We want our own robotic pool cleaner for the web shop: a corded electric machine that drives itself round a private or small hotel pool, scrubs the floor, climbs the walls and filters the water as it goes. It's a middle-priced product, so cost matters, but returns hurt us more. It goes out by parcel and has to survive an 80 cm drop in its carton. Owners should be able to empty the filter without tools and swap a damaged cable with just a screwdriver. Plan on 10,000 a year.

The robot itself, without cable and cable fittings, should stay within 500 x 450 x 320 mm and 10 kg. It runs from our poolside supply, 24 V DC and 7 A at most, through our 10 mm floating cable, and should draw no more than 150 W. It works 3 m down, IP68, in chlorinated water and full sun. I want at least 12 m a minute, steering on command, 13 m3 of water an hour, filtering to 70 micrometres, and room for 1 kg of dirt. People will haul it up by the cable whatever the manual says, so that route and the carrying handle must each take 150 N, and the cable's connector must not feel the pull.

The maker is a plastics moulder with a small press shop. They have no two-shot or over-moulding, and everything is put together by hand on a short line, so keep it to ordinary screwdrivers.

---

**What the pool asks for**

There are three different load cases. Under water the robot weighs little and must stay in contact with floor and wall. At the edge it comes out with water inside, and the handle or the cable takes 150 N. At 3 m the water presses on the sealed parts with 0.3 bar. The supply sets a further limit: 7 A has to feed both pumping and driving.

**Steering with two motors**

To turn on command, the left and right sides need separate drives. Four brush halves, two in front and two behind, carry the robot, scrub and steer. One motor for each half would avoid the belts between front and rear. With the same 1.2 A gearmotors and a 4 A pump, though, it would draw 4 + 4 x 1.2 = 8.8 A, and it would add two shaft seals and 0.84 kg. I use one gearmotor a side and link front and rear by a belt.

Each gearmotor gives 1.5 N m at 108 rpm. An 18:45 toothed belt brings that to 43 rpm and, at 90% efficiency, 3.4 N m. On a 52 mm brush radius the speed is 43.2 x 2π x 0.052 = 14.1 m/min and the push 65 N a side. Grip runs out long before that, so the surplus is there for bending fins, seal drag and jams.

**Light enough to climb**

A heavy robot grips the floor but slides off a wall. Foam under the lid, under the deck and inside the brush tubes leaves about 0.4 kg of weight in water. The four tube floats alone displace about 1 litre; without them it would be 1.4 kg.

The pump throws its water upward, and the reaction presses the brushes down. At an estimated 14.7 m3/h through the 59 mm throat this is about 6 N (density x flow² / area). Against 4 N of weight, the brushes need a friction coefficient near 0.65 on a wall. If hard-working drives make the board slow the pump by 7%, the thrust falls to 6 x 0.93² = 5.2 N and they need 4 / 5.2 = 0.77. That is thin, and wet dirt in the bag makes it worse.

**Belts, axles and the plates between them**

The two axles are 350 mm apart, which suits a standard 97-tooth, 10 mm pitch belt. The fins stand 8 mm beyond the belts, so the belts do not run on the floor. Each axle is a fixed 10 mm stainless bar with the rollers turning on acetal bushes. With the whole 9 kg at mid-span, it sees 88 x 360 / 4 / 98 = 81 MPa.

Steady belt pull would make plastic axle mounts creep. A 2 mm stainless plate on each side therefore joins both axles, and keys and screws hold it to pylons on the chassis. Slots give each axle 2 mm either way for tensioning. The short belt pulls up to 1.9 / 0.0143 = 133 N at the motor pulley. The pulley's hub runs in an acetal bush that ends 5.6 mm from the belt's centre, so the shaft is hardly bent.

**Drawing water through the cloth**

Water enters through two flapped intakes in the base plate, passes a 70 micrometre polyester bag and leaves at the top. The bag has two tall lobes beside the motor box, about 1 litre each. A rigid cartridge would need its own frame in that narrow space; cloth folds round the box on two wire hoops.

The bag's hem holds a sponge cord, which is clamped between base plate and chassis. A tongue under the lid sinks 0.9 mm into a 3 mm sponge strip on the chassis rim. Without these two seals the pump would draw water past the cloth.

The propeller has a 70 mm pitch and turns at 2,800 rpm. Without slip it would move 30 m3/h, so the estimate is about half of that. The outlet's crown is open, because a closed one would leave only the six side windows.

**Keeping three motors dry**

All motors and the control board share one glass-filled PBT box, so there is one large static seal, a washer at the cable socket and three shaft seals. A 3 mm cord in a 2.3 mm groove seals the stainless cover, and depth presses the cover on harder. Over its 90 mm width, 2 mm sheet sees 0.75 x 0.03 x (45)² = 46 MPa. At full rating the motors lose about 44 W, which goes through a soft pad and the cover into the pumped water.

Lip seals wear. Magnetic couplings would avoid them, but need more room and cost more. I keep the seals and place them so that they press in from outside. Their life in pool water isn't shown, so a running test at 3 m has to set when they are renewed.

**Two ways to lift it**

The rear handle is a 27 mm tube between two screwed posts. With 75 N on each post, the ribbed section just above the foot sees about 7 MPa. Fingers have 28 mm under the grip, which is snug.

For the cable, a clamp and snap hook pass the pull to a 4 mm stainless bail on the outlet collar, near the middle of the robot. Behind the clamp the cable hangs slack to its plug. Taken as a beam between its slots, 90 mm apart, the bail sees at most 150 x 90 / 4 / 6.3 = 536 MPa at its crown, so it must be hard-drawn wire. The clamp's jaw presses with 190 N, so it needs a friction coefficient of 150 / (2 x 190) = 0.4 to hold. A wet cable may slip through that, so the plug's supplier also moulds a stop on it, 14 mm across and 6 mm long, right behind the clamp. At 170 N the stop presses on the clamp's 61 mm² foot with 2.8 MPa and pulls on the cable's jacket with 170 / (π x 10 x 6) = 0.9 MPa.

A valve in each side wall drains the tub when the robot is lifted. About 14 mm of water, or 0.8 litre, stays on the base plate.

**Making ten thousand a year**

That volume pays for injection moulds. Most visible red and blue pieces are ASA for the sun, the bumper is tough PP, and the covered chassis is ABS. Each colour is its own piece, since there is no two-shot moulding. Deep walls get 0.6 degrees of draft. The chassis needs one slide a side for its pylons and openings.

The brushes are moulded TPE sleeves stretched over sawn PVC pipe, which avoids over-moulding. Side plates and box cover are stamped. The small toothed motor pulleys are metal injection moulded, with the hub ground. Each side strip has one round hole and one slot in the deck, so a difference in shrinkage over 160 mm does not stop it going in.

Motors, bearings, seals, belts, connectors and screws are bought.

**Building and servicing**

The motor unit is closed first and lowered into the chassis. Bumper, strips, handle, upper floats, lid and lower floats follow. The rollers are threaded on axles held by the left plate and slid in. The short belts hang on their wheels before the motor pulleys are pushed into them, because a tight belt will not pass the pulley's flange. The long belts, right plate and side covers come last, then filter and outlet.

The owner slides two locks to drop the filter. The outlet cage twists out by 30 degrees to reach the propeller, whose blades may still be turning. One screw on the collar therefore has to come out first: its 12 mm washer covers one of the two gates for the cage's lugs and reaches 1.9 mm over the lug. With the filter out, a hand also reaches the blades from below, past the motor box, so that side needs a grille. Behind the right side cover, held by two screws, the cable's plug unscrews by hand.

**Against the brief**

- Size: met, 454 x 400 x 281 mm with the bail upright, within 500 x 450 x 320.
- Mass: 9 kg by estimate, within 10 kg.
- Speed: 14.1 m/min against 12 at 24 V, so met while the cable's voltage drop slows the motors by less than 15%; its length and cores have to be chosen for that. Steering on command: met only for commands from the robot's own board; the two-core cable carries no remote signal, and steering by the owner would need one. Does the buyer want that?
- Supply current: met. The motors take 6.4 A rated and 7.0 A with both drives at their limit, and more if the pump goes beyond its rated 0.26 N m. A current sensor on the board therefore slows the pump whenever the total nears 150 / 24 = 6.25 A.
- Power: met by the same sensor, 24 x 6.25 = 150 W, at up to 7% less flow. Without it, all three motors at full rating would miss the limit by 4 W (24 x 6.4 = 154 W).
- Flow: 14.7 m3/h estimated, and 14.7 x 0.93 = 13.7 with the pump slowed. The grilles round the propeller take some more, so the 13 m3/h is to be tested with them fitted.
- Filtering: the cloth is rated at 70 micrometres, but gaps of up to 0.3 mm round the cable's plug and the pulley bushes let some water past it through the chassis walls. Missed until seals close them. Dirt: room for 1 kg is met, as sand at about 1.6 kg a litre fills about 0.6 litres of the lobes' 2.
- Wall climbing: to be tested with the grilles fitted, as lost flow is lost thrust, and missed with 1 kg of sand in the bag, whose 6 N in water ask for a friction coefficient of (4 + 6) / 6 = 1.7 even at full flow. Foam to offset that would float the empty robot; may it climb with a part-filled bag only?
- IP68 at 3 m, chlorine and sun, and the carton drop: to be tested. The carton and its padding are still to be designed.
- 150 N at handle and cable: to be tested, the clamp and the cable's stop first. Snatched out before it drains, the robot holds some 8 litres and pulls about 170 N, so it must come up slowly. Owners will snatch it anyway, so the cable has its stop on the plug side of the clamp, and before sale the route needs a test beyond 170 N.
- Connector free of pull: met as long as the clamp and the stop hold, which the same test must show.
- Filter without tools: met, by two locks that slide 8 mm by hand. Cable swap with a screwdriver: met if the new cable comes with its stop, its clamp and its snap hook, as the clamp cannot pass over the plug, nor the hook's eye over the clamp's shoulder.
- Assembly with screwdrivers alone: missed. The cable socket's 19 mm hexagon needs a spanner, bearings and seals are pressed in, and the wheel rings are welded on. Will the buyer allow a spanner, a hand press and a plastics welder?
- Volume: the processes suit 10,000 a year. Cost: not costed; moulds, bought parts and hand work need quotes before release.

Two weak spots remain. The belly clears the floor by 13 mm and will ground on crests sharper than about 2 x atan(13 / 175) = 8.5 degrees. It has to be raised, or the brushes enlarged, to suit the pools' floors, whose slopes the buyer must name. The outlet's crown has a 33 mm opening about 22 mm above the blades, so a finger can reach them. The six side windows, about 13 mm wide, let a small finger in too. Keeping fingers off the blades is therefore missed, and crown, windows and filter side need grilles before sale. Bars 1.6 mm thick with 5 mm gaps would close 1.6 / 6.6 = 24% of crown and windows, while the slowed pump has only 0.7 m3/h, or 5%, to spare. So these bars have to be worked out together with a wider outlet, and tried for flow and thrust. The grille on the filter side also needs a seat that puts no screw through the motor box's roof. The model does not have these grilles yet.

design.py (build123d, millimetres) builds the pieces and their assembly, and ends with product, the parts list, where each made piece names the folder of its shop programs. Its other words: bodies: what moves as one, the first standing still; joins: how the copies of a body hold; joints: a tree, each at 0 in the pose drawn; after: joints that move first; holds_by: the pair that keeps a setting, or hand, or load; lifted: off the floor for this move; stops: copies that meet at the end of a range; couples: gears, screws, belts and cables; rolls: how it runs on the floor; cables: drawn only; order: each copy with the way it comes from, and how far; show: about six seconds of the product at work; comes_out: pulls right out; slack: loose by nature, but captive; along: threaded on before the wire is fixed; in_place: wound, tied or threaded where it sits; yearly: how many are made in a year; spec: the ratings, loads, sizes and flows of such a product; turn: leaves its place by turning; drives: what moves each axis; tools: tool points with their payload. Part 1 of 3:

FILE: design.py
import math
from functools import cache

from build123d import *


DRAFT = 1.0
SLIM_DRAFT = 0.6  # deep walls, teeth and bores
WALL = 3.0
BOSS_D, PILOT, CLEAR = 8.6, 3.3, 4.6  # for 4.2 screws
SMALL_BOSS_D, SMALL_PILOT, SMALL_CLEAR = 7.2, 2.8, 3.9  # for 3.5 screws
FILLED = 0.25  # pilots are this much wider in glass-filled plastic
PRESS, LAND = 0.1, 2.9  # interference of pressed plastic pieces, and their parallel length
CEMENT = 0.1  # play of cemented seats

# Rollers
AXLE_Y, BRUSH_R = 175, 52
AXLE_Z = BRUSH_R
FIN_ROWS, FIN_ROOT_R, FIN_ROOT, FIN_TIP = 18, 37, 3, 1.8
FIN_FLAPS, SLIT, SLIT_DEPTH = 5, 1.5, 10
NUBS_A_FLAP, NUB_D, NUB_TIP_D, NUB_TIP_R = 3, 4.0, 2.8, 51
BRUSH_X, BRUSH_SKIN, BRUSH_RIB, BRUSH_GRIP = 1, 2.5, 2.8, 0.6
AXLE_D, AXLE_CHAMFER, AXLE_THREAD, AXLE_TAPPED, AXLE_DRILLED = 10, 1, (5, 0.8), 13, 16
ROLLER_FLOAT, ROLLER_FLOAT_X = (58.4, 20, 110), 20  # outside, bore, length
TUBE_D, TUBE_WALL, TUBE_X = 63, 2.5, 4  # PVC pipe
KEY_W, KEY_DEPTH, KEY_PROUD, SPIGOT, SPIGOT_WALL, CAP_T = 8, 6, 1.2, 14, 2.4, 2.2
BUSH_D, BUSH_BORE, BUSH_LENGTH, BUSH_COLLAR, BUSH_KEY, HUB_D = 14, 10.3, 10, 1.5, (2.4, 1.2), 19

# Wheels and belts. Teeth: number, pitch, pitch line over the tips, groove depth, groove at its mouth and at its floor
WHEEL_X, FLANGE_R, FLANGE_T, RING_R, RING_T, WHEEL_LANE = 158, 44, 2.5, 42.2, 2, 16.5
WHEEL_TEETH = (27, 10, 0.92, 2.6, 6.4, 4.0)  # T10
STEP_TEETH = (45, 5, 0.57, 2.1, 3.4, 2.0)  # 5M
PULLEY_TEETH = (18, *STEP_TEETH[1:])
LONG_BELT, SHORT_BELT = (16, 2.0, 97), (9, 1.7, 104)  # width, back, teeth
STEP_LANE, STEP_BORE_R, RIM_BORE_R, WHEEL_HUB_TOP, WHEEL_RIB_TOP = 11, 31, 37.6, 20, 12
PULLEY_X, PULLEY_HUB_D, PULLEY_TEETH_Z, PULLEY_FLANGE_R, PULLEY_FLANGE_T = 131.5, 14, 16.8, 17, 1.5
PULLEY_BUSH_D, PULLEY_BUSH_END, PULLEY_BUSH_KEY, WALL_PLAY = 20, 147.6, (3, 23), 0.2
LONG_BELT_X, SHORT_BELT_X = WHEEL_X + FLANGE_T + WHEEL_LANE / 2, WHEEL_X - 4.8

# Bumper and lid in plan: centre and radius of the corners, then the waist of the sides and of the ends
BUMPER_OUT = (140, 158, 60, 184, 207)
BUMPER_IN = (126, 143, 50, 165, 176)
LID_PLAN = (121, 140, 46, 156, 173)
DECK_PLAN = (140, 158, 54, 169, 200)
# The bumper's top and hem lie on domes: crown, radius across, radius along
BUMPER_TOP, BUMPER_HEM = (211.5, 840, 850), (178, 730, 580)
BUMPER_FALL, BUMPER_ROUND, BUMPER_LIP, BUMPER_LEAN = 0.33, 9, 3.5, 2
BUMPER_SCREWS = [(185, 158), (100, 198)]
LID_TOP, LID_R = 205, 640
OVAL, OVAL_STEP = (76, 121), 1.5
RIDGE_FROM, RIDGE_TO, RIDGE_H, RIDGE_W = (82, 90), (160, 166), 12, (17, 28)
STRIP_Y, STRIP_T, STRIP_GAP, STRIP_PROUD = 136, 4.3, 0.7, 2
STRIP_PEG, STRIP_PEG_D, STRIP_SLOT = (162.4, 80), 3.2, 5  # the slot's length

# Chassis
DECK_Z, DECK_T = 147, 3
DECK_TOP = DECK_Z + DECK_T
TUB_X, TUB_Y, TUB_R, TUB_BOTTOM, TUB_TOP, TUB_WALL = 143, 107, 4, 13, 171, 3.2
LEDGE_Z, LIP_AT, LIP_T, LIP_PINCH = 30, 2.2, 2.4, 0.2  # the ledge and its lip clamp the bag's hem
STOPS_X, STOPS_Y, STOP_REACH = (-100, 0, 100), (-60, 60), 1.6
RIM_SEAL, TONGUE_T, TONGUE_SINK = 3, 1.4, 0.9
LID_SCREWS = [(132, 128), (-132, 128), (132, -128), (-132, -128), (24, 150), (-24, -150)]
CUP_H, CUP_D = 12, 11
DECK_RIB_OFFSET, DECK_RIB_T, DECK_RIB_H, DECK_RIB_ENDS, WALL_RIB = 12.5, 2.2, (20, 14), (196, 168), (124.5, 26)  # rear and front ends; reach and foot
DRAIN, DRAIN_R, DRAIN_X, DRAIN_STEM = (-80, 52), 16, 149, 4  # low and in front, where the water gathers when the robot is lifted
PYLON_Y, PYLON_SCREWS_Z, PYLON_WEB, PYLON_KEY, PYLON_BRACE = 105, (58, 80), (2.6, 36), 10, 20

# Side plates carry the axles in slots, by which the belts are tensioned
PLATE_X, PLATE_T, PLATE_NOSE, PLATE_WAIST, PLATE_EDGE, BELT_TAKE_UP = 180, 2, 11, 11, 8, 2
PYLON_Z, AXLE_LENGTH = sum(PYLON_SCREWS_Z) / 2, 2 * PLATE_X

# Side covers. Outlines: y and z of the nose's centre, its radius, crown of the arch, radius of the heel
COVER_X, COVER_EDGE_X, COVER_FACE_X, COVER_WALL = 180, 186.5, 189.5, 2.7
COVER_RIM, COVER_FACE = (177, 57, 35, 123, 23), (170, 50, 21, 109, 14)
COVER_FOOT = COVER_RIM[1] - COVER_RIM[2]
PANEL_X, PANEL_Y, PANEL_KNEE_Z, PANEL_FOOT, PANEL_RETURN_X = 176, 139, 125, (152, 102), 162
PANEL_TOP, PANEL_TAB, COVER_LIFT = [(56, 152), (56, 146.5), (104, 146.5), (PANEL_Y, 137.5)], (24, 158.5), 5  # it is lifted up behind the bumper's hem
VENTS, VENT_Y, VENT_PITCH, VENT_W, VENT_Z, VENT_H, VENT_SLANT, VENT_FALL = 6, 39, 7.7, 3.6, 124, 19, 12, 0.9
CABLE_D, CABLE_Z, CABLE_NOTCH = 10, 137, 10.6
LUG_X, COVER_RIB_Y, COVER_LUG_W, COVER_LUG_T, COVER_BOSS_TOP = 152, 56, 16, 2.2, 40
LUG_Z = COVER_FOOT + (COVER_WALL - COVER_LUG_T) / 2

# Handle
POST_X, POST_W, POST_FRONT, POST_DEPTH, POST_KNEE, POST_ROUND = 60, 21, 172, 14, (16, 187), 1.4
GRIP_D, GRIP_WALL, GRIP_Z, POST_RING_R = 27, 2, 223, 17.5
GRIP_Y, GRIP_LENGTH = POST_FRONT + POST_RING_R, 2 * POST_X + POST_W - 1
GRIP_PLUG_L, GRIP_PLUG_SUNK = 8, 1
FOOT_Y, FOOT_H, POST_SCREWS_Y = 135, 17, (142, 179)

# Outlet
SEAT_Z, SEAT_UNDER, DOME_Z = 205, 201.5, 211
DUCT_R, DUCT_WALL, DUCT_BOTTOM, DUCT_FLANGE_T = 29.6, 2.4, 193, 2.5
GASKET_T, GASKET_ROOM = 3, 2.1
DUCT_FLANGE_Z = SEAT_Z + GASKET_ROOM
CAGE_Z = DUCT_FLANGE_Z + DUCT_FLANGE_T
CAGE_R, CAGE_WALL, CAGE_TOP, HOOP_R = 34.7, 2.3, 233.5, 36.3
CROWN_R, CROWN_BORE_R, CROWN_TOP = 23.5, 16.5, 238
WINDOWS, WINDOW_ANGLE, WINDOW_TURN, WINDOW_TOP = 6, 25, 40, 230
COLLAR_R, COLLAR_RIM_R, COLLAR_RIM_Z, COLLAR_TOP, COLLAR_WALL = 43.5, 49, 212.5, 221, 2.4
SCALLOPS, SCALLOP_R, SCALLOP_DEPTH = 10, 13, 4
COLLAR_SCREW_R, COLLAR_SCREWS = 40.2, (54, 126, 234, 306)
LUG_R, LUG_W, LUG_ANGLE, BAYONET, BAYONET_PLAY = 38.6, 6, 90, 30, 0.3  # the cage twists out by hand once the gate screw is out
GATE_SCREW = (42.7, WINDOW_TURN + LUG_ANGLE - BAYONET)  # radius and angle; its washer shuts one gate of the bayonet
BAIL_D, BAIL_SLOT, BAIL_HALF, BAIL_HEIGHT, BAIL_TIP = 4, 4.4, 55, 64, 39
BAIL_HEAD, BAIL_POCKET, KEEPER_PLAY = (7, 1.5), (7.9, 2.4), 0.15
BAIL_Z = COLLAR_RIM_Z + BAIL_SLOT / 2
BAIL_BEND = BAIL_HEIGHT - BAIL_HALF
BAIL_TURN, BAIL_LEAN = 15, 15
HOOK_ALONG, HOOK_TURN, HOOK_RISE, HOOK_REACH, HOOK_WIRE, HOOK_LOOP_X = 15, -36, 39, 43, 3.2, 2
CLAMP_R, CLAMP_FLAT, CLAMP_OFFSET, CLAMP_Z, CLAMP_TURN, KNOB_Z, KNOB_X, KNOB_STUD = 10, 7.6, 3.3, (-8, 13), 65, 6, 11, 8
NUT_X, NUT_T, JAW_SIZE, JAW_BACK, JAW_DIMPLE, JAW_RIBS, JAW_RIB, JAW_TRAVEL = 4.4, 3.2, (8.8, 14), (11.4, 1.3), 0.5, 4, 0.4, 0.8
JAW_X = KNOB_X - KNOB_STUD + JAW_DIMPLE
CABLE_STOP = (14, 6)  # outside, length

# Floats
FLOAT_AT, FLOAT_SIZE, FLOAT_Z, FLOAT_WALL, FLOAT_EAR = (59, -157), (110, 62), 114, 2.2, 62
LID_FLOAT_W, LID_FLOAT_Y = 300, (113, 168)  # with the floats in the rollers they leave it 0.4 kg heavy in water

# Motor unit
MOTOR_X, MOTOR_Z, SHAFT_D, SHAFT_FLAT, SHAFT_LEAD, HUB_PLAY = 108.5, 94, 8, 3, 2, 0.05
GEARBOX_D, GEARBOX_L, GEARMOTOR_L = 42, 37, 77
MOTOR_PILOT, MOTOR_PCD, FACE_HOLE, FACE_DEPTH = 25, 35, 4.5, 8  # face of a 42 mm planetary gearbox, four M4
HEAT_PAD_T, HEAT_PAD_ROOM, HEAT_PAD_W = 1.5, 1.2, 16
BOX_X, BOX_Y, BOX_R, BOX_WALL, BOX_ROOF, STEP_X, STEP_Z = 115, 41, 8, 3.5, 163, 92, 118
BOX_Z = MOTOR_Z - GEARBOX_D / 2 - HEAT_PAD_ROOM
BOX_FLANGE, BOX_FLANGE_R, BOX_FLANGE_T, BOX_COVER_T, BOX_PIN_X = 15.5, 16, 4.4, 2, 126
BOX_SCREWS_X, BOX_SCREW_Y, BOX_END_SCREW, BOX_EAR, EAR_SPIGOT = (-100, -50, 0, 50, 100), 52, (126, 24), (136, 36), (6.8, 2)
CORD_D, CORD_OFFSET, GROOVE_W, GROOVE_DEPTH = 3, 4, 3.8, 2.3
DRIVE_SHAFT_END, DRIVE_BEARING_X, SEAL_D, SEAL_W, SHIM, SHOULDER = 142, 116, 19, 7, (13, 19, 1), (15, 2)
DRIVE_BEARING, PUMP_BEARING, BEARING_GRIP = (8, 19, 6), (8, 22, 7), 0.03  # 698 and 608
DRIVE_SEAL_X, PUMP_SEAL_Z = DRIVE_BEARING_X + DRIVE_BEARING[2] + SHIM[2], BOX_ROOF + PUMP_BEARING[2] + SHOULDER[1]
BRACKET_T, BRACKET_R, BRACKET_W, BRACKET_FOOT, BRACKET_REACH, BRACKET_SCREW = 1.5, 1.5, 70, 18, 13, (101.5, 29)
PUMP_D, PUMP_LENGTH, PUMP_SCREW, PUMP_FLANGE_T, PUMP_SHAFT_END = 57, 90, (23, 29), 4, 209
PROP_Z, PROP_R, PROP_HUB_D, PROP_HEIGHT, BLADES, BLADE_TURN, BLADE_ANGLE, BLADE_Z, PROP_PITCH = 193, 28, 14.6, 24, 3, 10, 92, 4, 70
INLET_X, INLET_THREAD, INLET_PITCH, INLET_LENGTH, INLET_WASHER = 127, 16, 1.5, 10, 1.2  # M16 x 1.5
INLET_HEX, INLET_NOSE, CABLE_PLUG = (19, 4), (12, 1, 10), (18, 39)  # coupling M12 x 1
CABLE_PLUG_X = INLET_X + INLET_WASHER + INLET_HEX[1] + 0.5
BOARD_AT, BOARD_SIZE, BOARD_CORNER, BOARD_T, BOARD_HOLE, BOARD_HOLE_D = (-62, 0, 154), (55, 74), 2, 1.6, (23, 32.5), 3.2
SOCKETS = {"supply": (11, 24, 2), "right motor": (-11, 24, 5), "pump": (11, -24, 5), "left motor": (-11, -24, 5)}  # place on the board, pins
SOCKET_PITCH = 3.96  # JST VH
DESICCANT_AT = (62, 94)
GUARD_SIZE, GUARD_Z, GUARD_T, GUARD_RIM, GUARD_SCREW = (236, 114), 60, 2.5, 6, (75, BOX_SCREW_Y)

# Base plate and filter
BASE_Z, BASE_T, BASE_GAP = 23, 3, 0.3
BASE_TOP = BASE_Z + BASE_T
RIM_X, RIM_Y, RIM_R, RIM_TOP = 128, 92, 4, 42
INTAKE_AT, INTAKE_SIZE, INTAKE_TOP, INTAKE_LIP_Z = (45, 73), (110, 22), 37, TUB_BOTTOM
FLAP_Y, FLAP_T, FLAP_W, FLAP_REACH, FLAP_PIN_D, FLAP_PIN_L, FLAP_OPEN = 54.5, 2.4, 116, 32.5, 4, 4, 60
FLAP_Z, CRADLE_TOP, CRADLE_X = INTAKE_TOP + FLAP_T / 2, 40.5, 66
LOCK_X, LOCK_W, LOCK_T, LOCK_SPAN, LOCK_TRAVEL, LOCK_POST_D = 120, 20, 3, (-22, 28.5), 8, 8.2
LOCK_RING, LOCK_RING_GAP = (9, 2), 1.65  # an O-ring under its washer holds each lock by friction
HOOP_X, HOOP_Y, HOOP_D, HOOP_TOP, HOOP_BEND = 118, 78, 3, 157, 20
BAG_T, BAG_GRIP, BAG_SADDLE, BAG_LOBE_Y, BAG_HEM, BAND_D, BAND_AT = 1, 0.2, 55, 61, 12, 4, 7.5
HEM_BEND, LOBE_BEND, SADDLE_BEND = 1, 11.5, 4  # inside radii
BAG_X, BAG_Y, BAG_TOP = RIM_X - BAG_GRIP, RIM_Y - BAG_GRIP, HOOP_TOP + HOOP_D / 2  # inside

HEADS = {2.9: (5.5, 2.4), 3.5: (6.6, 2.9), 4.2: (8, 3.5), 4: (8, 3.1), 5: (9.5, 3.7)}  # pan heads: across, high
SIDES = (1, -1)


def run(length, angle=DRAFT):
    """How far a drafted face moves over its length."""
    return abs(length) * math.tan(math.radians(angle))


def peg(d, z0, z1, angle=DRAFT):
    """A round post on Z, d across at z0, narrowing toward z1."""
    plane = Plane((0, 0, z0), (1, 0, 0), (0, 0, z1 - z0))
    if not angle:
        return Solid.make_cylinder(d / 2, abs(z1 - z0), plane)
    return Solid.make_cone(d / 2, d / 2 - run(z1 - z0, angle), abs(z1 - z0), plane)


def ruled(*wires):
    return Solid.make_loft(wires, ruled=True)


def oblong(w, l, r, z):
    x, y, k = w / 2, l / 2, r * (1 - math.sqrt(0.5))
    if not r:
        return Wire.make_polygon([(x, y, z), (-x, y, z), (-x, -y, z), (x, -y, z)])
    corner = [(x, y - r), (x - k, y - k), (x - r, y)]
    arcs = [Edge.make_three_point_arc(*[(sx * a, sy * b, z) for a, b in corner[:: sx * sy]]) for sx, sy in ((1, 1), (-1, 1), (-1, -1), (1, -1))]
    return Wire([e for a, b in zip(arcs, arcs[1:] + arcs) for e in (a, Edge.make_line(a @ 1, b @ 0))])


def pad(w, l, r, z0, z1, angle=DRAFT):
    """A block on Z with round corners, w by l at z0, narrowing toward z1."""
    if not angle:
        return Solid.extrude(Face(oblong(w, l, r, z0)), (0, 0, z1 - z0))
    less = run(z1 - z0, angle)
    return ruled(oblong(w, l, r, z0), oblong(w - 2 * less, l - 2 * less, r and max(r - less, 0.3), z1))


def gusset(x0, x1, z0, z1, z2, t):
    """A drafted rib in the XZ plane that stands on z0; it reaches z1 at x0 and z2 at x1."""
    lean = math.copysign(1, x1 - x0)
    ends = [(x + way * run(z - z0, SLIM_DRAFT), z, t / 2 - run(z - z0, SLIM_DRAFT)) for x, z, way in ((x0, z1, lean), (x1, z2, -lean))]
    return ruled(Wire.make_polygon([(x0, -t / 2, z0), (x1, -t / 2, z0), (x1, t / 2, z0), (x0, t / 2, z0)]),
                 Wire.make_polygon([(x, side * half, z) for side in (-1, 1) for x, z, half in ends[::-side]]))


def rounded(corners):
    """A face in the XY plane from its corners, each with its radius."""
    with BuildSketch() as outline:
        Polygon(*[corner[:2] for corner in corners], align=None)
        for x, y, r in corners:
            if r:
                fillet(outline.vertices().sort_by_distance((x, y, 0))[0], r)
    return outline.sketch


def polar(r, angle, z=0):
    return Vector(r * math.cos(math.radians(angle)), r * math.sin(math.radians(angle)), z)


def four(*places):
    return [(sx * x, sy * y) for x, y in places for sx in (1, -1) for sy in (1, -1)]


def on_side(x, y, z, side=1):
    """A place on the right (1) or left (-1) side, whose Z points outward and whose Y points up."""
    return Plane((side * x, y, z), (0, side, 0), (side, 0, 0)).location


def from_below(x, y, z):
    return Location((x, y, z), (180, 0, 0))


def quarter(plan, grow=0.0, z=0.0):
    """A quarter of a waisted outline: hollow side, round corner, hollow end."""
    cx, cy, r, a, b = plan
    r, a, b = r + grow, a + grow, b + grow
    side, end = (((c - waist) ** 2 + other**2 - r**2) / (2 * (r + c - waist)) for c, other, waist in ((cx, cy, a), (cy, cx, b)))
    centre = Vector(cx, cy, z)
    p = centre + (Vector(a + side, 0, z) - centre).normalized() * r
    q = centre + (Vector(0, b + end, z) - centre).normalized() * r
    return [Edge.make_tangent_arc((a, 0, z), (0, 1, 0), p), Edge.make_three_point_arc(p, centre + polar(r, 45), q), Edge.make_tangent_arc((0, b, z), (1, 0, 0), q)]


def waisted(plan, grow=0.0, z=0.0):
    side, corner, end = quarter(plan, grow, z)
    half = [side @ 0, corner @ 0, corner @ 0.5, corner @ 1, end @ 0, *(Vector(-p.X, p.Y, z) for p in (corner @ 1, corner @ 0.5, corner @ 0))]
    ring = half + [Vector(-p.X, -p.Y, z) for p in half]
    return Wire([Edge.make_three_point_arc(ring[k - 1], ring[k], ring[k + 1]) for k in range(0, 16, 2)])


def waisted_block(plan, z0, z1, grow=0.0, angle=DRAFT):
    return ruled(waisted(plan, grow, z0), waisted(plan, grow - run(z1 - z0, angle), z1))


def on_dome(dome, x, y):
    return dome[0] - x**2 / (2 * dome[1]) - y**2 / (2 * dome[2])


def lid_ball(lift):
    """The lid's plain dome, lifted, as a solid."""
    centre = Vector(0, 0, LID_TOP - LID_R + lift)
    arc = [centre + Vector(math.sin(t), 0, math.cos(t)) * LID_R for t in (0, 0.22, 0.44)]
    rest = Wire.make_polygon([arc[2], (arc[2].X, 0, 0), (0, 0, 0), arc[0]], close=False)
    return Rot(0, 0, 80) * Solid.revolve(Face(Wire([Edge.make_three_point_arc(*arc), *rest.edges()])), 360, Axis.Z)


# ---------------------------------------------------------------- body


def bumper_section(inner, outer, depth):
    """The bumper's skin, or what lies depth under it, as edges from the inner wall's foot over the top to the hem."""
    way, width = (outer - inner).normalized(), (outer - inner).length
    top, hem = on_dome(BUMPER_TOP, outer.X, outer.Y), on_dome(BUMPER_HEM, outer.X, outer.Y)
    sunk = depth * math.hypot(1, BUMPER_FALL)
    places = [(depth - BUMPER_LEAN, DECK_TOP), *((u, top - u * BUMPER_FALL - sunk) for u in (depth, width - depth - 1)), (width - depth, hem)]
    corners = [inner + way * u + Vector(0, 0, z) for u, z in places]
    edges, last = [], corners[0]
    for k, size in ((1, max(BUMPER_LIP - depth, 1.5)), (2, BUMPER_ROUND - depth * 0.8)):
        start, end = (corners[k] + (corners[k + step] - corners[k]).normalized() * size for step in (-1, 1))
        edges += [Edge.make_line(last, start), Edge.make_bezier(start, corners[k], end)]
        last = end
    return edges + [Edge.make_line(last, corners[3])]


@cache
def bumper_quarter(depth, back=None, stations=29):
    """A quarter of the ring between two depths under its skin; without the second, all that lies below the first."""
    inside, outside = Wire(quarter(BUMPER_IN)), Wire(quarter(BUMPER_OUT))
    sections = []
    for k in range(stations):
        inner, outer = inside @ (k / (stations - 1)), outside @ (k / (stations - 1))
        skin = bumper_section(inner, outer, depth)
        start, end = skin[0] @ 0, skin[-1] @ 1
        if back:
            lining = bumper_section(inner, outer, back)
            rest = [Edge.make_line(end, lining[-1] @ 1), *lining[::-1], Edge.make_line(lining[0] @ 0, start)]
        else:
            rest = Wire.make_polygon([end, (end.X, end.Y, 110), (start.X, start.Y, 110), start], close=False).edges()
        sections.append(Wire([*skin, *rest]))
    return Solid.make_loft(sections)


def post_notches():
    return [Pos(x, POST_FRONT + 7.5) * pad(POST_W + 1, 18, 0, DECK_Z, LID_TOP, -SLIM_DRAFT) for x in (POST_X, -POST_X)]


def rib_notches():
    """The deck's ribs pass under lid and bumper beside each post"""
    return [Pos(x, POST_FRONT + 8) * pad(2 * DECK_RIB_OFFSET + 4, 30, 0, DECK_Z, DECK_TOP + FOOT_H + 0.5, SLIM_DRAFT) for x in (POST_X, -POST_X)]


@cache
def make_bumper():
    with BuildPart() as bumper:
        add(bumper_quarter(0, WALL))
        for place in BUMPER_SCREWS:
            add(Pos(*place) * peg(BOSS_D, DECK_TOP, LID_TOP, -SLIM_DRAFT) & bumper_quarter(WALL / 2))
            add(Pos(*place) * peg(PILOT, DECK_TOP, LID_TOP, SLIM_DRAFT) & bumper_quarter(WALL + 0.5), mode=Mode.SUBTRACT)
        mirror(about=Plane.YZ)
        mirror(about=Plane.XZ)
        add([*post_notches(), *rib_notches()], mode=Mode.SUBTRACT)
    return bumper.part


def lid_height(x, y):
    """The dome, with a ridge that swells toward each corner."""
    line = Vector(RIDGE_TO) - Vector(RIDGE_FROM)
    spot = Vector(abs(x), abs(y)) - Vector(RIDGE_FROM)
    along = min(max(spot.dot(line) / line.length**2, 0), 1)
    across = min(abs(spot.cross(line).Z) / line.length / (RIDGE_W[0] + along * (RIDGE_W[1] - RIDGE_W[0])), 1)
    ridge = RIDGE_H * math.sin(math.pi * along) ** 1.5 * math.cos(math.pi / 2 * across) ** 2
    return LID_TOP - LID_R + math.sqrt(LID_R**2 - x**2 - y**2) + ridge


@cache
def lid_skin():
    across = range(-175, 176, 5)
    sections = [Wire([Edge.make_spline([Vector(x, y, lid_height(x, y)) for x in across], parameters=list(across))]) for y in range(-195, 197, 5)]
    return Shell.make_loft(sections).face()


@cache
def lid_body(depth):
    """All that lies depth or more under the lid's outer skin."""
    below = Solid.extrude(Pos(0, 0, -depth) * lid_skin(), (0, 0, -100))
    oval = Solid.extrude(Face(Wire.make_ellipse(OVAL[0] - depth, OVAL[1] - depth, Plane.XY.offset(DECK_TOP + 20))), (0, 0, 60))
    return (below & waisted_block(LID_PLAN, DECK_TOP - bool(depth), LID_TOP + 5, -depth)).fuse(oval & lid_ball(OVAL_STEP - depth))


def collar_screws():
    return [polar(COLLAR_SCREW_R, BAIL_TURN + angle) for angle in COLLAR_SCREWS]


@cache
def make_lid():
    with BuildPart() as lid:
        add(lid_body(0))
        tongue = rim_ring(TONGUE_T, TUB_TOP + RIM_SEAL - TONGUE_SINK, LID_TOP + 5, -SLIM_DRAFT)  # it sinks into the seal on the chassis's rim
        add(lid_body(WALL) - tongue, mode=Mode.SUBTRACT)
        add(peg(2 * COLLAR_R + 4, SEAT_UNDER, SEAT_Z - 1.5, 0))  # flat seats for the outlet and its screws
        add(peg(2 * COLLAR_R + 1, SEAT_Z - 0.4, LID_TOP + 5, 0), mode=Mode.SUBTRACT)
        add(peg(2 * COLLAR_R + 1, SEAT_Z - 1, SEAT_Z, 0))
        add(peg(2 * (DUCT_R + DUCT_WALL) + 0.6, DUCT_BOTTOM, DOME_Z, 0), mode=Mode.SUBTRACT)
        with Locations(*collar_screws()):
            add(peg(SMALL_CLEAR, DUCT_BOTTOM, DOME_Z, 0), mode=Mode.SUBTRACT)
        for x, y in LID_SCREWS:
            height = lid_height(x, y)
            in_wall = Plane((x, y, height - WALL / 2), z_dir=(height - lid_height(x + 1, y), height - lid_height(x, y + 1), 1))
            add((Pos(x, y) * peg(BOSS_D, DECK_TOP + CUP_H, LID_TOP, -SLIM_DRAFT)).split(in_wall, Keep.BOTTOM))
            add(Pos(x, y) * peg(PILOT, DECK_TOP + CUP_H, height - WALL - 1, SLIM_DRAFT), mode=Mode.SUBTRACT)
        add([*post_notches(), *rib_notches()], mode=Mode.SUBTRACT)
    return lid.part


def make_side_strip():
    with BuildPart() as strip:
        add(waisted_block(LID_PLAN, DECK_TOP, LID_TOP, STRIP_GAP + STRIP_T, SLIM_DRAFT))
        add(waisted_block(LID_PLAN, DECK_Z, LID_TOP + 1, STRIP_GAP, -SLIM_DRAFT), mode=Mode.SUBTRACT)
        add(Pos(COVER_X, 0) * pad(80, 2 * STRIP_Y, 0, DECK_Z, LID_TOP), mode=Mode.INTERSECT)
        add(lid_ball(STRIP_PROUD), mode=Mode.INTERSECT)
        with Locations(*four(STRIP_PEG)[:2]):
            add(peg(STRIP_PEG_D, DECK_TOP, DECK_Z, 0))
    return strip.part


def tub_inside(z):
    """Where the inner face of the chassis's side wall stands at a height."""
    return TUB_X + run(z - LEDGE_Z, SLIM_DRAFT)


def tub(grow, z0, z1, angle=-SLIM_DRAFT):
    """The chassis's hollow as it is at the ledge, grown into the wall."""
    return pad(2 * (TUB_X + grow), 2 * (TUB_Y + grow), TUB_R + grow, z0, z1, angle)


def rim_ring(width, z0, z1, angle):
    """A ring over the middle of the chassis's rim."""
    middle = tub_inside(TUB_TOP) - TUB_X + TUB_WALL / 2
    return tub(middle + width / 2, z0, z1, angle) - tub(middle - width / 2, z0, z1, -angle)


def round_bag(grow, z0, z1, angle=DRAFT):
    """The base plate's rim in plan, grown outward."""
    return pad(2 * (RIM_X + grow), 2 * (RIM_Y + grow), grow, z0, z1, angle)


def float_places():
    return [Rot(0, 0, turn) * Pos(*FLOAT_AT) for turn in (0, 180)]


def float_screws():
    return [(place * Pos(x, 0)).position for place in float_places() for x in (FLOAT_EAR, -FLOAT_EAR)]


def post_screws():
    return [(x, y) for x in (POST_X, -POST_X) for y in POST_SCREWS_Y]


def plate_screws():
    return [(side, way * PYLON_Y, z) for side in SIDES for way in (1, -1) for z in PYLON_SCREWS_Z]


def deck_rib(end):
    """Along X, from the rim outward."""
    return gusset(TUB_Y + TUB_WALL, end, DECK_TOP, *(DECK_TOP + h for h in DECK_RIB_H), DECK_RIB_T)


@cache
def make_chassis():
    grow, ledge_top, lip_z = tub_inside(DECK_Z) - TUB_X + TUB_WALL, LEDGE_Z + WALL, BASE_TOP + BAG_T - LIP_PINCH
    wall_x, root_x, lug_top = TUB_X + TUB_WALL / 2, TUB_X - 3, LUG_Z + COVER_LUG_T
    ribs_x = [x + offset for x in (POST_X, -POST_X) for offset in (DECK_RIB_OFFSET, -DECK_RIB_OFFSET)]
    with BuildPart() as chassis:
        add([tub(grow, DECK_Z, TUB_BOTTOM, SLIM_DRAFT), waisted_block(DECK_PLAN, DECK_Z, DECK_TOP), tub(grow + 0.5, DECK_TOP, TUB_TOP, SLIM_DRAFT)])
        # Pylons for the side plates; they stand inside the belts, in line with the end walls
        with Locations(*[on_side(0, y, z, side) for side, y, z in plate_screws()]):
            add(peg(BOSS_D, PLATE_X, root_x, -SLIM_DRAFT))
        with Locations(*[on_side(0, way * PYLON_Y, PYLON_Z, side) for side in SIDES for way in (1, -1)]):
            add([pad(*PYLON_WEB, 0, PLATE_X, root_x, -SLIM_DRAFT), pad(PYLON_WEB[0], PYLON_KEY, 1.2, PLATE_X, PLATE_X + PLATE_T - 0.2, 3)])
        for side in SIDES:
            add(on_side(0, 0, PYLON_SCREWS_Z[1], side) * gusset(-side * (PYLON_Y - 2), -side * PYLON_BRACE, wall_x, PLATE_X - 1, wall_x + 3, WALL))
            add(on_side(0, *DRAIN, side) * peg(2 * DRAIN_R + 2, wall_x, DRAIN_X - 1.2))
        for x, y in four((LUG_X, COVER_RIB_Y)):
            add([Pos(x, y) * peg(BOSS_D, lug_top, COVER_BOSS_TOP, -SLIM_DRAFT), Pos(math.copysign(LUG_X - 5, x), y) * pad(5, 2.4, 0, COVER_BOSS_TOP, lug_top + 1)])
            add(Pos(x, y) * peg(PILOT, lug_top, COVER_BOSS_TOP - 2.4, SLIM_DRAFT), mode=Mode.SUBTRACT)
        add([tub(0, LEDGE_Z, LID_TOP), tub(0, LEDGE_Z, 0)], mode=Mode.SUBTRACT)
        # The ledge presses the bag's band on the base plate, and its lip keeps the band from drawing in
        add([tub(1, LEDGE_Z, ledge_top, 0), round_bag(LIP_AT + LIP_T, LEDGE_Z, lip_z)])
        add(round_bag(LIP_AT, lip_z, ledge_top, -DRAFT), mode=Mode.SUBTRACT)
        with Locations(*[(x, side * TUB_Y) for x in STOPS_X for side in SIDES], *[Location((side * TUB_X, y), 90) for y in STOPS_Y for side in SIDES]):
            add(pad(2.8, 2 * STOP_REACH, 0, LEDGE_Z, BASE_TOP))
        # Pillars with spigots, which the motor unit is lowered on
        for x, y in four(BOX_EAR):
            with Locations(Location((x, y), (0, 0, 90 - math.copysign(90, x)))):
                add([peg(BOSS_D, BOX_Z, ledge_top, -SLIM_DRAFT), gusset(2.5, wall_x - BOX_EAR[0], ledge_top, BOX_Z - 1, BOX_Z - 1, 2.6), peg(EAR_SPIGOT[0], BOX_Z, BOX_Z + EAR_SPIGOT[1] - 0.2, 3)])
                add(peg(PILOT + 0.1, BOX_Z + EAR_SPIGOT[1], ledge_top + 2, SLIM_DRAFT), mode=Mode.SUBTRACT)
        # Ribs and screw cups on the deck; at the rear the ribs run past the handle's feet and down the wall
        for turn, end in zip((90, -90), DECK_RIB_ENDS):
            with Locations(*[Location((x, 0), (0, 0, turn)) for x in ribs_x]):
                add(deck_rib(end))
        with Locations(*[on_side(x, 0, 0) for x in ribs_x]):
            add(ruled(*(Wire.make_polygon([(y, z, t) for y, t in ((TUB_Y + 2, -half), (reach, -half), (reach, half), (TUB_Y + 2, half))])
                        for z, reach, half in ((DECK_Z, WALL_RIB[0], 2), (WALL_RIB[1], WALL_RIB[0] - 7, 0.9)))))
        with Locations(*LID_SCREWS):
            add(peg(CUP_D + 5.4, DECK_TOP, DECK_TOP + CUP_H, 2))
            add([peg(CUP_D, DECK_Z, DECK_Z + CUP_H, 2), peg(CLEAR, DECK_Z, LID_TOP, 0)], mode=Mode.SUBTRACT)
        with Locations(*float_screws()):
            add(peg(SMALL_BOSS_D, DECK_TOP, DECK_TOP + 9))
            add(peg(SMALL_PILOT, DECK_TOP + 9, DECK_Z, SLIM_DRAFT), mode=Mode.SUBTRACT)
        with Locations(*four(*BUMPER_SCREWS), *post_screws()):
            add(peg(CLEAR, DECK_Z, DECK_TOP, 0), mode=Mode.SUBTRACT)
        # A round hole at the rear locates each side strip; a slot at the front aligns it and leaves its length free
        with BuildSketch(Plane.XY.offset(DECK_Z)):
            with Locations(*[(x, y) for x, y in four(STRIP_PEG) if y > 0]):
                Circle((STRIP_PEG_D + CEMENT) / 2)
            with Locations(*[(x, y) for x, y in four(STRIP_PEG) if y < 0]):
                SlotOverall(STRIP_SLOT, STRIP_PEG_D + CEMENT, rotation=90)
        extrude(amount=DECK_T, mode=Mode.SUBTRACT)
        # Openings in the side walls
        with Locations(*[on_side(0, y, z, side) for side, y, z in plate_screws()]):
            add(peg(PILOT + 0.1, PLATE_X, wall_x + 3, SLIM_DRAFT), mode=Mode.SUBTRACT)
        for side in SIDES:
            with Locations(on_side(0, 0, MOTOR_Z, side)):
                add([peg(PULLEY_BUSH_D + WALL_PLAY, TUB_X - 1, WHEEL_X, 0), pad(*(size + 2 * WALL_PLAY for size in PULLEY_BUSH_KEY), 0, TUB_X - 1, WHEEL_X, 0)], mode=Mode.SUBTRACT)
            add(on_side(0, 0, BASE_Z - LOCK_T / 2 + 0.1, side) * pad(LOCK_W + 1, LOCK_T + 0.4, 0, TUB_X - 1, WHEEL_X, 0), mode=Mode.SUBTRACT)
            with Locations(on_side(0, *DRAIN, side)):
                add([peg(DRAIN_STEM, TUB_X - 1, WHEEL_X, 0), *(Pos(polar(9.5, 60 * k)) * peg(7.4, TUB_X - 1, WHEEL_X, 0) for k in range(6))], mode=Mode.SUBTRACT)
        add(on_side(0, 0, CABLE_Z) * peg(CABLE_PLUG[0] + 3 * WALL_PLAY, TUB_X - 1, WHEEL_X, 0), mode=Mode.SUBTRACT)
    return chassis.part


def make_rim_seal():
    with BuildPart() as strip:
        add(rim_ring(RIM_SEAL, TUB_TOP, TUB_TOP + RIM_SEAL, 0))
    return strip.part


def plate_outline():
    """Corners of the side plate in the product's y and z, each with its radius."""
    nose, (low, high) = AXLE_Y + BELT_TAKE_UP + PLATE_NOSE, PYLON_SCREWS_Z
    half = [(nose, AXLE_Z - PLATE_NOSE, 10), (nose, AXLE_Z + PLATE_NOSE, 10), (PYLON_Y + PLATE_EDGE, high + PLATE_EDGE, 10),
            (PYLON_Y - PLATE_EDGE, high + PLATE_EDGE, 6), (PYLON_Y - 4 * PLATE_EDGE, AXLE_Z + PLATE_WAIST, 10)]
    return half + [(-y, z, r) for y, z, r in half[::-1]]


def plate_slots():
    """Width and the two centres of each slot: for the axles' screws, then for the pylons' keys."""
    key_w = PYLON_WEB[0] + 0.8
    reach = (PYLON_KEY + 0.4 - key_w) / 2
    return [slot for way in (1, -1) for slot in ((AXLE_THREAD[0] + 0.3, *((way * AXLE_Y + end * BELT_TAKE_UP, AXLE_Z) for end in (-1, 1))),
                                                 (key_w, *((way * PYLON_Y, PYLON_Z + end * reach) for end in (-1, 1))))]


def make_side_plate():
    """X is the product's y, and Y its z."""
    with BuildPart() as plate:
        with BuildSketch():
            add(rounded(plate_outline()))
            for width, a, b in plate_slots():
                SlotCenterPoint((Vector(a) + Vector(b)) / 2, b, width, mode=Mode.SUBTRACT)
            with Locations(*[(y, z) for side, y, z in plate_screws() if side == 1]):
                Circle(CLEAR / 2, mode=Mode.SUBTRACT)
        extrude(amount=PLATE_T)
    return plate.part


def cover_outline(outline, x, less=0.0):
    """The side cover's outline at x: a straight foot, two heels, two round noses and an arch."""
    y, z, (r, crown, heel) = *outline[:2], (size - less for size in outline[2:])
    arch = (y**2 + (crown - z) ** 2 - r**2) / (2 * (crown - z - r))
    lean = y / (arch - r)
    half = [(y + r - heel, z - r), (y + r, z - r + heel), (y + r, z), (y + r * lean, z + r * math.sqrt(1 - lean**2))]
    foot, low, nose, shoulder = ([Vector(x, s * a, b) for s in (1, -1)] for a, b in half)
    ends = [[Edge.make_tangent_arc(foot[k], (0, 1 - 2 * k, 0), low[k]), Edge.make_line(low[k], nose[k]), Edge.make_tangent_arc(nose[k], (0, 0, 1), shoulder[k])] for k in (0, 1)]
    return Wire([Edge.make_line(foot[1], foot[0]), *ends[0], Edge.make_three_point_arc(shoulder[0], (x, 0, crown), shoulder[1]), *ends[1][::-1]])


@cache
def cover_pod(depth):
    """The bulge of the side cover, or what lies depth under its skin."""
    edge_x, radius = COVER_EDGE_X - depth, 4 - depth
    shoulder = [cover_outline(COVER_RIM, edge_x - radius * (1 - math.sin(t)), depth + 0.3 + radius * (1 - math.cos(t))) for t in (0.1, 0.5, 0.9, 1.3)]
    ledge = PANEL_X - WALL - bool(depth)
    wall = ruled(cover_outline(COVER_RIM, ledge, depth - run(COVER_X - ledge)), cover_outline(COVER_RIM, COVER_X, depth), shoulder[0])
    return Solid.make_loft(shoulder).fuse(wall, ruled(shoulder[-1], cover_outline(COVER_FACE, COVER_FACE_X - depth)))


def belt_room():
    """What the side cover leaves free for the wheels and the long belt."""
    return on_side(0, 0, 0) * pad(4 * AXLE_Y, 2 * PANEL_FOOT[1], 0, COVER_X, PANEL_RETURN_X, -SLIM_DRAFT)


@cache
def make_side_cover():
    slant, (tab_y, tab_z) = math.degrees(math.atan2(VENT_SLANT, VENT_H)), PANEL_TAB
    edge = [PANEL_FOOT, (PANEL_Y, PANEL_KNEE_Z), *PANEL_TOP[::-1], PANEL_TAB]
    with BuildPart() as cover:
        add(cover_pod(0))
        with BuildSketch(Plane.YZ.offset(PANEL_X)):
            Polygon(*edge, *[(-y, z) for y, z in edge[::-1]], align=None)
        extrude(amount=-WALL)
        add([cover_pod(COVER_WALL), belt_room()], mode=Mode.SUBTRACT)
        with Locations(*[on_side(0, way * (PANEL_Y - 1.5), PANEL_KNEE_Z) for way in (1, -1)]):
            add(pad(2.6, 20, 0, PANEL_X - WALL, PANEL_RETURN_X))
        add(on_side(0, 0, tab_z - 1.3) * pad(2 * tab_y - 1, 2.4, 0, PANEL_X, BUMPER_OUT[3] - WALL - 0.3))  # it bears behind the bumper's hem
        with BuildSketch(Plane.YZ.offset(PANEL_X)):
            for side in SIDES:
                for k in range(VENTS):
                    with Locations((side * (VENT_Y + k * VENT_PITCH - VENT_SLANT / 2), VENT_Z + VENT_H / 2 - k * VENT_FALL)):
                        SlotOverall(math.hypot(VENT_H, VENT_SLANT), VENT_W, rotation=90 + side * slant)
        extrude(amount=-WALL, mode=Mode.SUBTRACT)
        add(on_side(0, 0, tab_z) * pad(CABLE_NOTCH, 2 * (tab_z - CABLE_Z) + CABLE_NOTCH, CABLE_NOTCH / 2 - 0.3, PANEL_X - WALL, COVER_FACE_X, -DRAFT), mode=Mode.SUBTRACT)
        for y in (COVER_RIB_Y, -COVER_RIB_Y):  # ribs that bear on the side plate, and lugs that are screwed up to the chassis
            add(on_side(0, y, 80) * pad(1.6, 130, 0, PLATE_X + PLATE_T, COVER_FACE_X, -DRAFT) & cover_pod(COVER_WALL / 2))
            with Locations(on_side(0, y, LUG_Z + COVER_LUG_T / 2)):
                add([pad(COVER_LUG_W, COVER_LUG_T, 0, LUG_X + 4.8, COVER_X, -SLIM_DRAFT), pad(COVER_LUG_W, COVER_LUG_T, 0, LUG_X + 4.8, LUG_X - 4.8, 0)])
                add(Rot(0, 0, 90) * gusset(0, COVER_BOSS_TOP - LUG_Z - 3, -PLATE_X - PLATE_T - 1, -LUG_X - 6, -COVER_X, 1.8).mirror(Plane.XY))
            add(Pos(LUG_X, y) * peg(CLEAR, LUG_Z, LUG_Z + COVER_LUG_T, 0), mode=Mode.SUBTRACT)
    return cover.part


def make_float_case():
    """Open toward the deck; z is the product's."""
    w, l = FLOAT_SIZE
    with BuildPart() as case:
        add(pad(w + 1, l + 1, 4, DECK_Z, FLOAT_Z))
        add(pad(2 * FLOAT_EAR + 10, 12, 4, DECK_Z, DECK_Z - WALL))  # ears
        add(pad(w + 1 - 2 * FLOAT_WALL, l + 1 - 2 * FLOAT_WALL, 2, DECK_Z, FLOAT_Z + FLOAT_WALL), mode=Mode.SUBTRACT)
        with Locations((FLOAT_EAR, 0), (-FLOAT_EAR, 0)):
            add(peg(SMALL_CLEAR, DECK_Z, FLOAT_Z, 0), mode=Mode.SUBTRACT)
    return case.part


def make_float():
    w, l = (size + 0.6 - 2 * FLOAT_WALL for size in FLOAT_SIZE)
    with BuildPart() as block:
        add(pad(w, l, 4, DECK_Z, FLOAT_Z + FLOAT_WALL))
        with Locations(*[(POST_X - FLOAT_AT[0], -y - FLOAT_AT[1]) for y in POST_SCREWS_Y]):  # room for the heads of the handle's screws
            add(peg(9.6, DECK_Z, DECK_Z - 5, 3), mode=Mode.SUBTRACT)
    return block.part


def lid_float_hollows():
    """Room for the ribs and the handle's feet, the lid's screws and the float cases' bosses."""
    near, far = LID_FLOAT_Y
    tunnel = gusset(near - 1, far + 1, DECK_TOP, DECK_TOP + DECK_RIB_H[0] + 1, DECK_TOP + FOOT_H + 1, 2 * DECK_RIB_OFFSET + 4)
    return [*(Location((x, 0), (0, 0, 90)) * tunnel for x in (POST_X, -POST_X)),
            *(Pos(x, y) * peg(CUP_D + 7, DECK_TOP, LID_TOP) for x, y in LID_SCREWS if y > 0),
            *(Pos(place) * peg(SMALL_BOSS_D + 2, DECK_TOP, DECK_TOP + 11) for place in float_screws() if place.Y > 0)]


def make_lid_float():
    """It lies on the deck, under the lid."""
    near, far = LID_FLOAT_Y
    with BuildPart() as block:
        add(Pos(0, (near + far) / 2) * pad(LID_FLOAT_W, far - near, 4, DECK_TOP, LID_TOP) & lid_ball(-WALL - 0.3))
        add(lid_float_hollows(), mode=Mode.SUBTRACT)
    return block.part


# ---------------------------------------------------------------- handle and outlet


def make_handle_post():
    """X runs to the rear and Y upward from the grip's axis."""
    front, sole, toe = POST_FRONT - GRIP_Y, DECK_TOP - GRIP_Z, FOOT_Y - GRIP_Y
    heel, knee, half = front + POST_DEPTH, (front + POST_KNEE[0], POST_KNEE[1] - GRIP_Z), POST_W / 2
    with BuildPart() as post:
        with BuildSketch():
            Polygon((front + 0.1, 0), (front + 0.1, sole + FOOT_H), (toe, sole + FOOT_H), (toe, sole - 2), (heel, sole - 2), knee, tuple(polar(POST_RING_R - 0.1, -28))[:2], align=None)
        extrude(amount=half, taper=DRAFT)
        add(peg(2 * POST_RING_R, 0, half))
        fillet(post.faces().sort_by(Axis.Z)[-1].edges(), POST_ROUND)
        with BuildSketch(Plane.XY.offset(half)):  # the recess in the side
            Polygon((front + 2.5, -4), (front + 2.5, sole + FOOT_H + 1), (heel - 2.4, sole + FOOT_H + 1), (knee[0] - 2.6, knee[1] + 0.6), (13, -7), align=None)
            Circle(POST_RING_R - 0.7, mode=Mode.SUBTRACT)
        recess = extrude(amount=1.5 - half, taper=DRAFT, mode=Mode.PRIVATE)
        add(recess, mode=Mode.SUBTRACT)
        with Locations(((toe + heel) / 2, sole + FOOT_H / 2)):
            add(pad(heel - toe - 5.4, FOOT_H - 5, 0, half, 1.5), mode=Mode.SUBTRACT)
        add(Pos(0, sole - 5) * pad(120, 10, 0, 0, half, 0), mode=Mode.SUBTRACT)
        add(peg(GRIP_D + CEMENT, 0, half, -DRAFT), mode=Mode.SUBTRACT)
        mirror(about=Plane.XY)
        with Locations(*[Location((y - GRIP_Y, sole), (-90, 0, 0)) for y in POST_SCREWS_Y]):
            add(peg(BOSS_D, 1, FOOT_H - 1, 0))
            add(peg(PILOT, 0, FOOT_H - 2, SLIM_DRAFT), mode=Mode.SUBTRACT)
    return post.part


def make_grip():
    with BuildPart() as grip:
        with BuildSketch():
            Circle(GRIP_D / 2)
            Circle(GRIP_D / 2 - GRIP_WALL, mode=Mode.SUBTRACT)
        extrude(amount=GRIP_LENGTH / 2, both=True)
    return grip.part


def make_grip_plug():
    """It keeps the air in the grip; Z points outward from its face."""
    d = GRIP_D - 2 * GRIP_WALL - 2 * CEMENT
    with BuildPart() as plug:
        add(peg(d, 0, -GRIP_PLUG_L, SLIM_DRAFT))
        chamfer(plug.edges().sort_by(Axis.Z)[0], 0.4)
        add(peg(d - 2 * GRIP_WALL, -GRIP_PLUG_L, -GRIP_WALL), mode=Mode.SUBTRACT)
    return plug.part


def dome(r):
    return Pos(0, 0, DOME_Z) * Solid.make_sphere(r, angle1=0)


def window(angle, reach, z0, z1):
    """A sector about +X that narrows from z0 toward z1."""
    def outline(z, less):
        r, half = reach - less, angle / 2 - math.degrees(less / CROWN_R)
        tip, a, b = Vector(1 + 4 * less, 0, z), polar(r, -half, z), polar(r, half, z)
        return Wire([Edge.make_line(tip, a), Edge.make_three_point_arc(a, (r, 0, z), b), Edge.make_line(b, tip)])
    return ruled(outline(z0, 0), outline(z1, run(z1 - z0)))


def cage_windows():
    return [Rot(0, 0, 360 * k / WINDOWS) * window(WINDOW_ANGLE + 1, CAGE_R - 0.3, CAGE_Z, WINDOW_TOP) for k in range(WINDOWS)]


def bayonet_lug(top):
    """On +X, with a ramp on the edge that leads when it is turned counterclockwise."""
    half, less = LUG_W / 2, run(top - CAGE_Z)
    outline = Wire.make_polygon([(CAGE_R, y, z) for y, z in ((-half, CAGE_Z), (half, CAGE_Z), (half - less, top - 0.8), (half - 2, top), (less - half, top))])
    return Solid.extrude(Face(outline), (LUG_R, 0, 0)) & peg(2 * LUG_R, CAGE_Z, top)

def make_cage():
    hoop_top = COLLAR_TOP - COLLAR_WALL
    with BuildPart() as cage:
        add(dome(CAGE_R))
        with PolarLocations(0, WINDOWS, 180 / WINDOWS):  # three ribs down each bar
            add([Rot(0, 0, turn) * window(6, CAGE_R + 1, DOME_Z + 6, WINDOW_TOP) & dome(CAGE_R + 0.6) for turn in (-10, 0, 10)])
        add(peg(2 * HOOP_R, CAGE_Z, hoop_top))
        with PolarLocations(0, 2, LUG_ANGLE):  # bayonet lugs
            add(bayonet_lug(hoop_top))
        add([dome(CAGE_R - CAGE_WALL), peg(2 * (CAGE_R - CAGE_WALL), DOME_Z, CAGE_Z, -DRAFT), peg(2 * CROWN_R + 0.6, DOME_Z, 260, 0), peg(2 * CAGE_R, CAGE_TOP, 260, 0)], mode=Mode.SUBTRACT)
        add(cage_windows(), mode=Mode.SUBTRACT)
    return cage.part


def make_duct():
    """The propeller's throat, with six bars that carry the crown ring."""
    outer = DUCT_R + DUCT_WALL
    with BuildPart() as duct:
        add([dome(outer), peg(2 * outer, DOME_Z, DUCT_FLANGE_Z, -DRAFT), peg(2 * outer, DUCT_FLANGE_Z, DUCT_BOTTOM), peg(2 * HOOP_R, DUCT_FLANGE_Z, CAGE_Z)])
        add(peg(2 * outer, CAGE_TOP - 0.6, 260, 0), mode=Mode.SUBTRACT)
        add(peg(2 * CROWN_R, WINDOW_TOP - 1, CROWN_TOP))
        fillet(duct.edges().sort_by(Axis.Z)[-1], 2.4)
        add([dome(DUCT_R) & peg(2 * outer, DOME_Z, WINDOW_TOP + 1.5, 0), peg(2 * DUCT_R, DOME_Z, DUCT_BOTTOM, -DRAFT)], mode=Mode.SUBTRACT)
        add(peg(2 * CROWN_R - 4.4, WINDOW_TOP, CROWN_TOP - 2.6) - peg(2 * CROWN_BORE_R + 4.4, CROWN_TOP, WINDOW_TOP), mode=Mode.SUBTRACT)
        add(peg(2 * CROWN_BORE_R, CROWN_TOP, WINDOW_TOP, -DRAFT), mode=Mode.SUBTRACT)
        with PolarLocations(0, WINDOWS):
            add(window(WINDOW_ANGLE + 12, outer + 2, CROWN_TOP, DOME_Z + 3) - peg(2 * CROWN_R + 1, DOME_Z, CROWN_TOP), mode=Mode.SUBTRACT)
    return duct.part


def make_cage_gasket():
    """Closed-cell EPDM foam, drawn at its free thickness; it presses the cage's lugs up against the collar."""
    with BuildPart() as gasket:
        with BuildSketch():
            Circle(HOOP_R)
            Circle(DUCT_R + DUCT_WALL, mode=Mode.SUBTRACT)
        extrude(amount=GASKET_T)
    return gasket.part


def bail_slot():
    """On +X, open downward."""
    half, x = BAIL_SLOT / 2, BAIL_TIP + BAIL_HEAD[1]
    foot = half + run(BAIL_Z - SEAT_Z)
    sides = Wire.make_polygon([(x, half, BAIL_Z), (x, foot, SEAT_Z), (x, -foot, SEAT_Z), (x, -half, BAIL_Z)], close=False)
    return Solid.extrude(Face(Wire([*sides.edges(), Edge.make_three_point_arc(sides @ 1, (x, 0, BAIL_Z + half), sides @ 0)])), (COLLAR_RIM_R - x, 0, 0))


def make_collar():
    under, bore_r, locked = COLLAR_TOP - COLLAR_WALL, HOOP_R + BAYONET_PLAY, WINDOW_TURN + LUG_ANGLE - BAIL_TURN
    with BuildPart() as collar:
        add(peg(2 * COLLAR_RIM_R, COLLAR_RIM_Z, COLLAR_TOP, 3))
        with PolarLocations(COLLAR_RIM_R - SCALLOP_DEPTH + SCALLOP_R, SCALLOPS):
            add(peg(2 * SCALLOP_R, COLLAR_RIM_Z, COLLAR_TOP, -2), mode=Mode.SUBTRACT)
        fillet(collar.faces().sort_by(Axis.Z)[-1].edges(), 1.6)
        with PolarLocations(COLLAR_R + 1.7, SCALLOPS, 180 / SCALLOPS):  # the lobes are cored
            add(pad(3.2, 12.5, 1.4, COLLAR_RIM_Z, under), mode=Mode.SUBTRACT)
        add(peg(2 * COLLAR_R, COLLAR_RIM_Z, SEAT_Z))
        add([peg(2 * (COLLAR_R - COLLAR_WALL), SEAT_Z, under), peg(2 * bore_r, SEAT_Z, COLLAR_TOP, 0), peg(2 * bore_r + 1, COLLAR_TOP, under + 1, 45)], mode=Mode.SUBTRACT)
        with PolarLocations(0, 2, locked - BAYONET):  # the lugs go in here
            add(Pos(bore_r, 0) * pad(2 * (LUG_R - HOOP_R), LUG_W + 2 * BAYONET_PLAY, 0, under, COLLAR_TOP, 0), mode=Mode.SUBTRACT)
        for angle, way in ((locked, 1), (locked - BAYONET, -1)):  # a stop at each end of their way
            with PolarLocations(0, 2, angle):
                add(Pos(bore_r + 2.8, way * (LUG_W / 2 + 1.2)) * pad(5.2, 2.4, 0, under, CAGE_Z - 1))
        with Locations(*[polar(COLLAR_SCREW_R, angle) for angle in COLLAR_SCREWS]):
            add(peg(SMALL_BOSS_D - 0.8, SEAT_Z, under, -DRAFT))
            add(peg(SMALL_PILOT, SEAT_Z, under, SLIM_DRAFT), mode=Mode.SUBTRACT)
        with Locations(polar(GATE_SCREW[0], GATE_SCREW[1] - BAIL_TURN)):  # the gate screw's boss stands just outside the lugs' way
            add(peg(SMALL_BOSS_D, under, COLLAR_RIM_Z - 2.5))
            add(peg(SMALL_PILOT, COLLAR_TOP, COLLAR_RIM_Z - 1, SLIM_DRAFT), mode=Mode.SUBTRACT)
        with PolarLocations(0, 2):  # the bail's heads lie in pockets behind its slots
            add(Pos(bore_r + 2.9, 0) * pad(5.6, BAIL_POCKET[0] + 4, 0, under, SEAT_Z, SLIM_DRAFT))
            add([bail_slot(), Pos(BAIL_TIP + BAIL_HEAD[1] / 2, 0) * pad(*BAIL_POCKET[::-1], 0, SEAT_Z, BAIL_Z + BAIL_POCKET[0] / 2 - 0.2, SLIM_DRAFT)], mode=Mode.SUBTRACT)
    return collar.part


def make_bail_keeper():
    """It shuts a slot of the collar under the bail, and the lid holds it in."""
    wide, thick = (size - 2 * KEEPER_PLAY for size in BAIL_POCKET)
    with BuildPart() as keeper:
        add(Pos(BAIL_TIP + BAIL_HEAD[1] / 2, 0) * pad(thick, wide, 0, SEAT_Z, BAIL_Z - BAIL_POCKET[0] / 2, SLIM_DRAFT))
        add(Pos(COLLAR_R - 0.5, 0) * pad(4.6, BAIL_SLOT, 0, SEAT_Z, COLLAR_RIM_Z) & peg(2 * (COLLAR_R - KEEPER_PLAY), SEAT_Z, COLLAR_RIM_Z, SLIM_DRAFT))
    return keeper.part


def bent_wire(d, half):
    """Round wire along a path in the XZ plane, and along its mirror image."""
    path = Wire([*half, *(edge.mirror(Plane.YZ) for edge in half)])
    with BuildPart() as wire:
        with BuildSketch(Plane(path @ 0, z_dir=path % 0)):
            Circle(d / 2)
        sweep(path=path)
    return wire.part


def make_bail():
    with BuildLine(Plane.XZ) as half:
        Line((BAIL_TIP, 0), (BAIL_HALF - BAIL_BEND, 0))
        CenterArc((BAIL_HALF - BAIL_BEND, BAIL_BEND), BAIL_BEND, -90, 90)
        CenterArc((0, BAIL_BEND), BAIL_HALF, 0, 90)
    with BuildPart() as bail:
        add(bent_wire(BAIL_D, half.edges()))
        with Locations(*[on_side(BAIL_TIP, 0, 0, side) for side in SIDES]):  # cold-headed ends
            add(peg(BAIL_HEAD[0], 0, BAIL_HEAD[1], 0))
    return bail.part


def make_snap_hook():
    """X runs from the bail's wire to the swivel eye, Z through the loop."""
    eye_r = CLAMP_R + 0.3 + HOOK_WIRE / 2
    barrel = HOOK_REACH - eye_r + 0.2
    with BuildPart() as hook:
        for far, r0, r1, mode in ((barrel - 7, 9, 3.2, Mode.ADD), (11, 6, 3.4, Mode.SUBTRACT)):
            lean = math.degrees(math.acos((r0 - r1) / (far - HOOK_LOOP_X)))
            with BuildSketch():
                with BuildLine():
                    back, nose = CenterArc((HOOK_LOOP_X, 0), r0, lean, 360 - 2 * lean), CenterArc((far, 0), r1, -lean, 2 * lean)
                    Line(back @ 1, nose @ 0)
                    Line(nose @ 1, back @ 0)
                make_face()
            extrude(amount=1.8, both=True, mode=mode)
        fillet(hook.edges().filter_by(Plane.XY), 1.2)
        with Locations(Location((12, -5.6), (0, 0, 100)), Location((1.5, -7.4), (0, 0, 70))):  # the joints of the gate
            add([pad(6, 0.5, 0, z, 1.5 * z, 0) for z in (1.3, -1.3)], mode=Mode.SUBTRACT)
        add(on_side(0, 0, 0) * peg(8.4, barrel - 6, barrel, 0))
        with Locations(Location((HOOK_REACH, 0), (90, 0, 0))):
            Torus(eye_r, HOOK_WIRE / 2)
    return hook.part
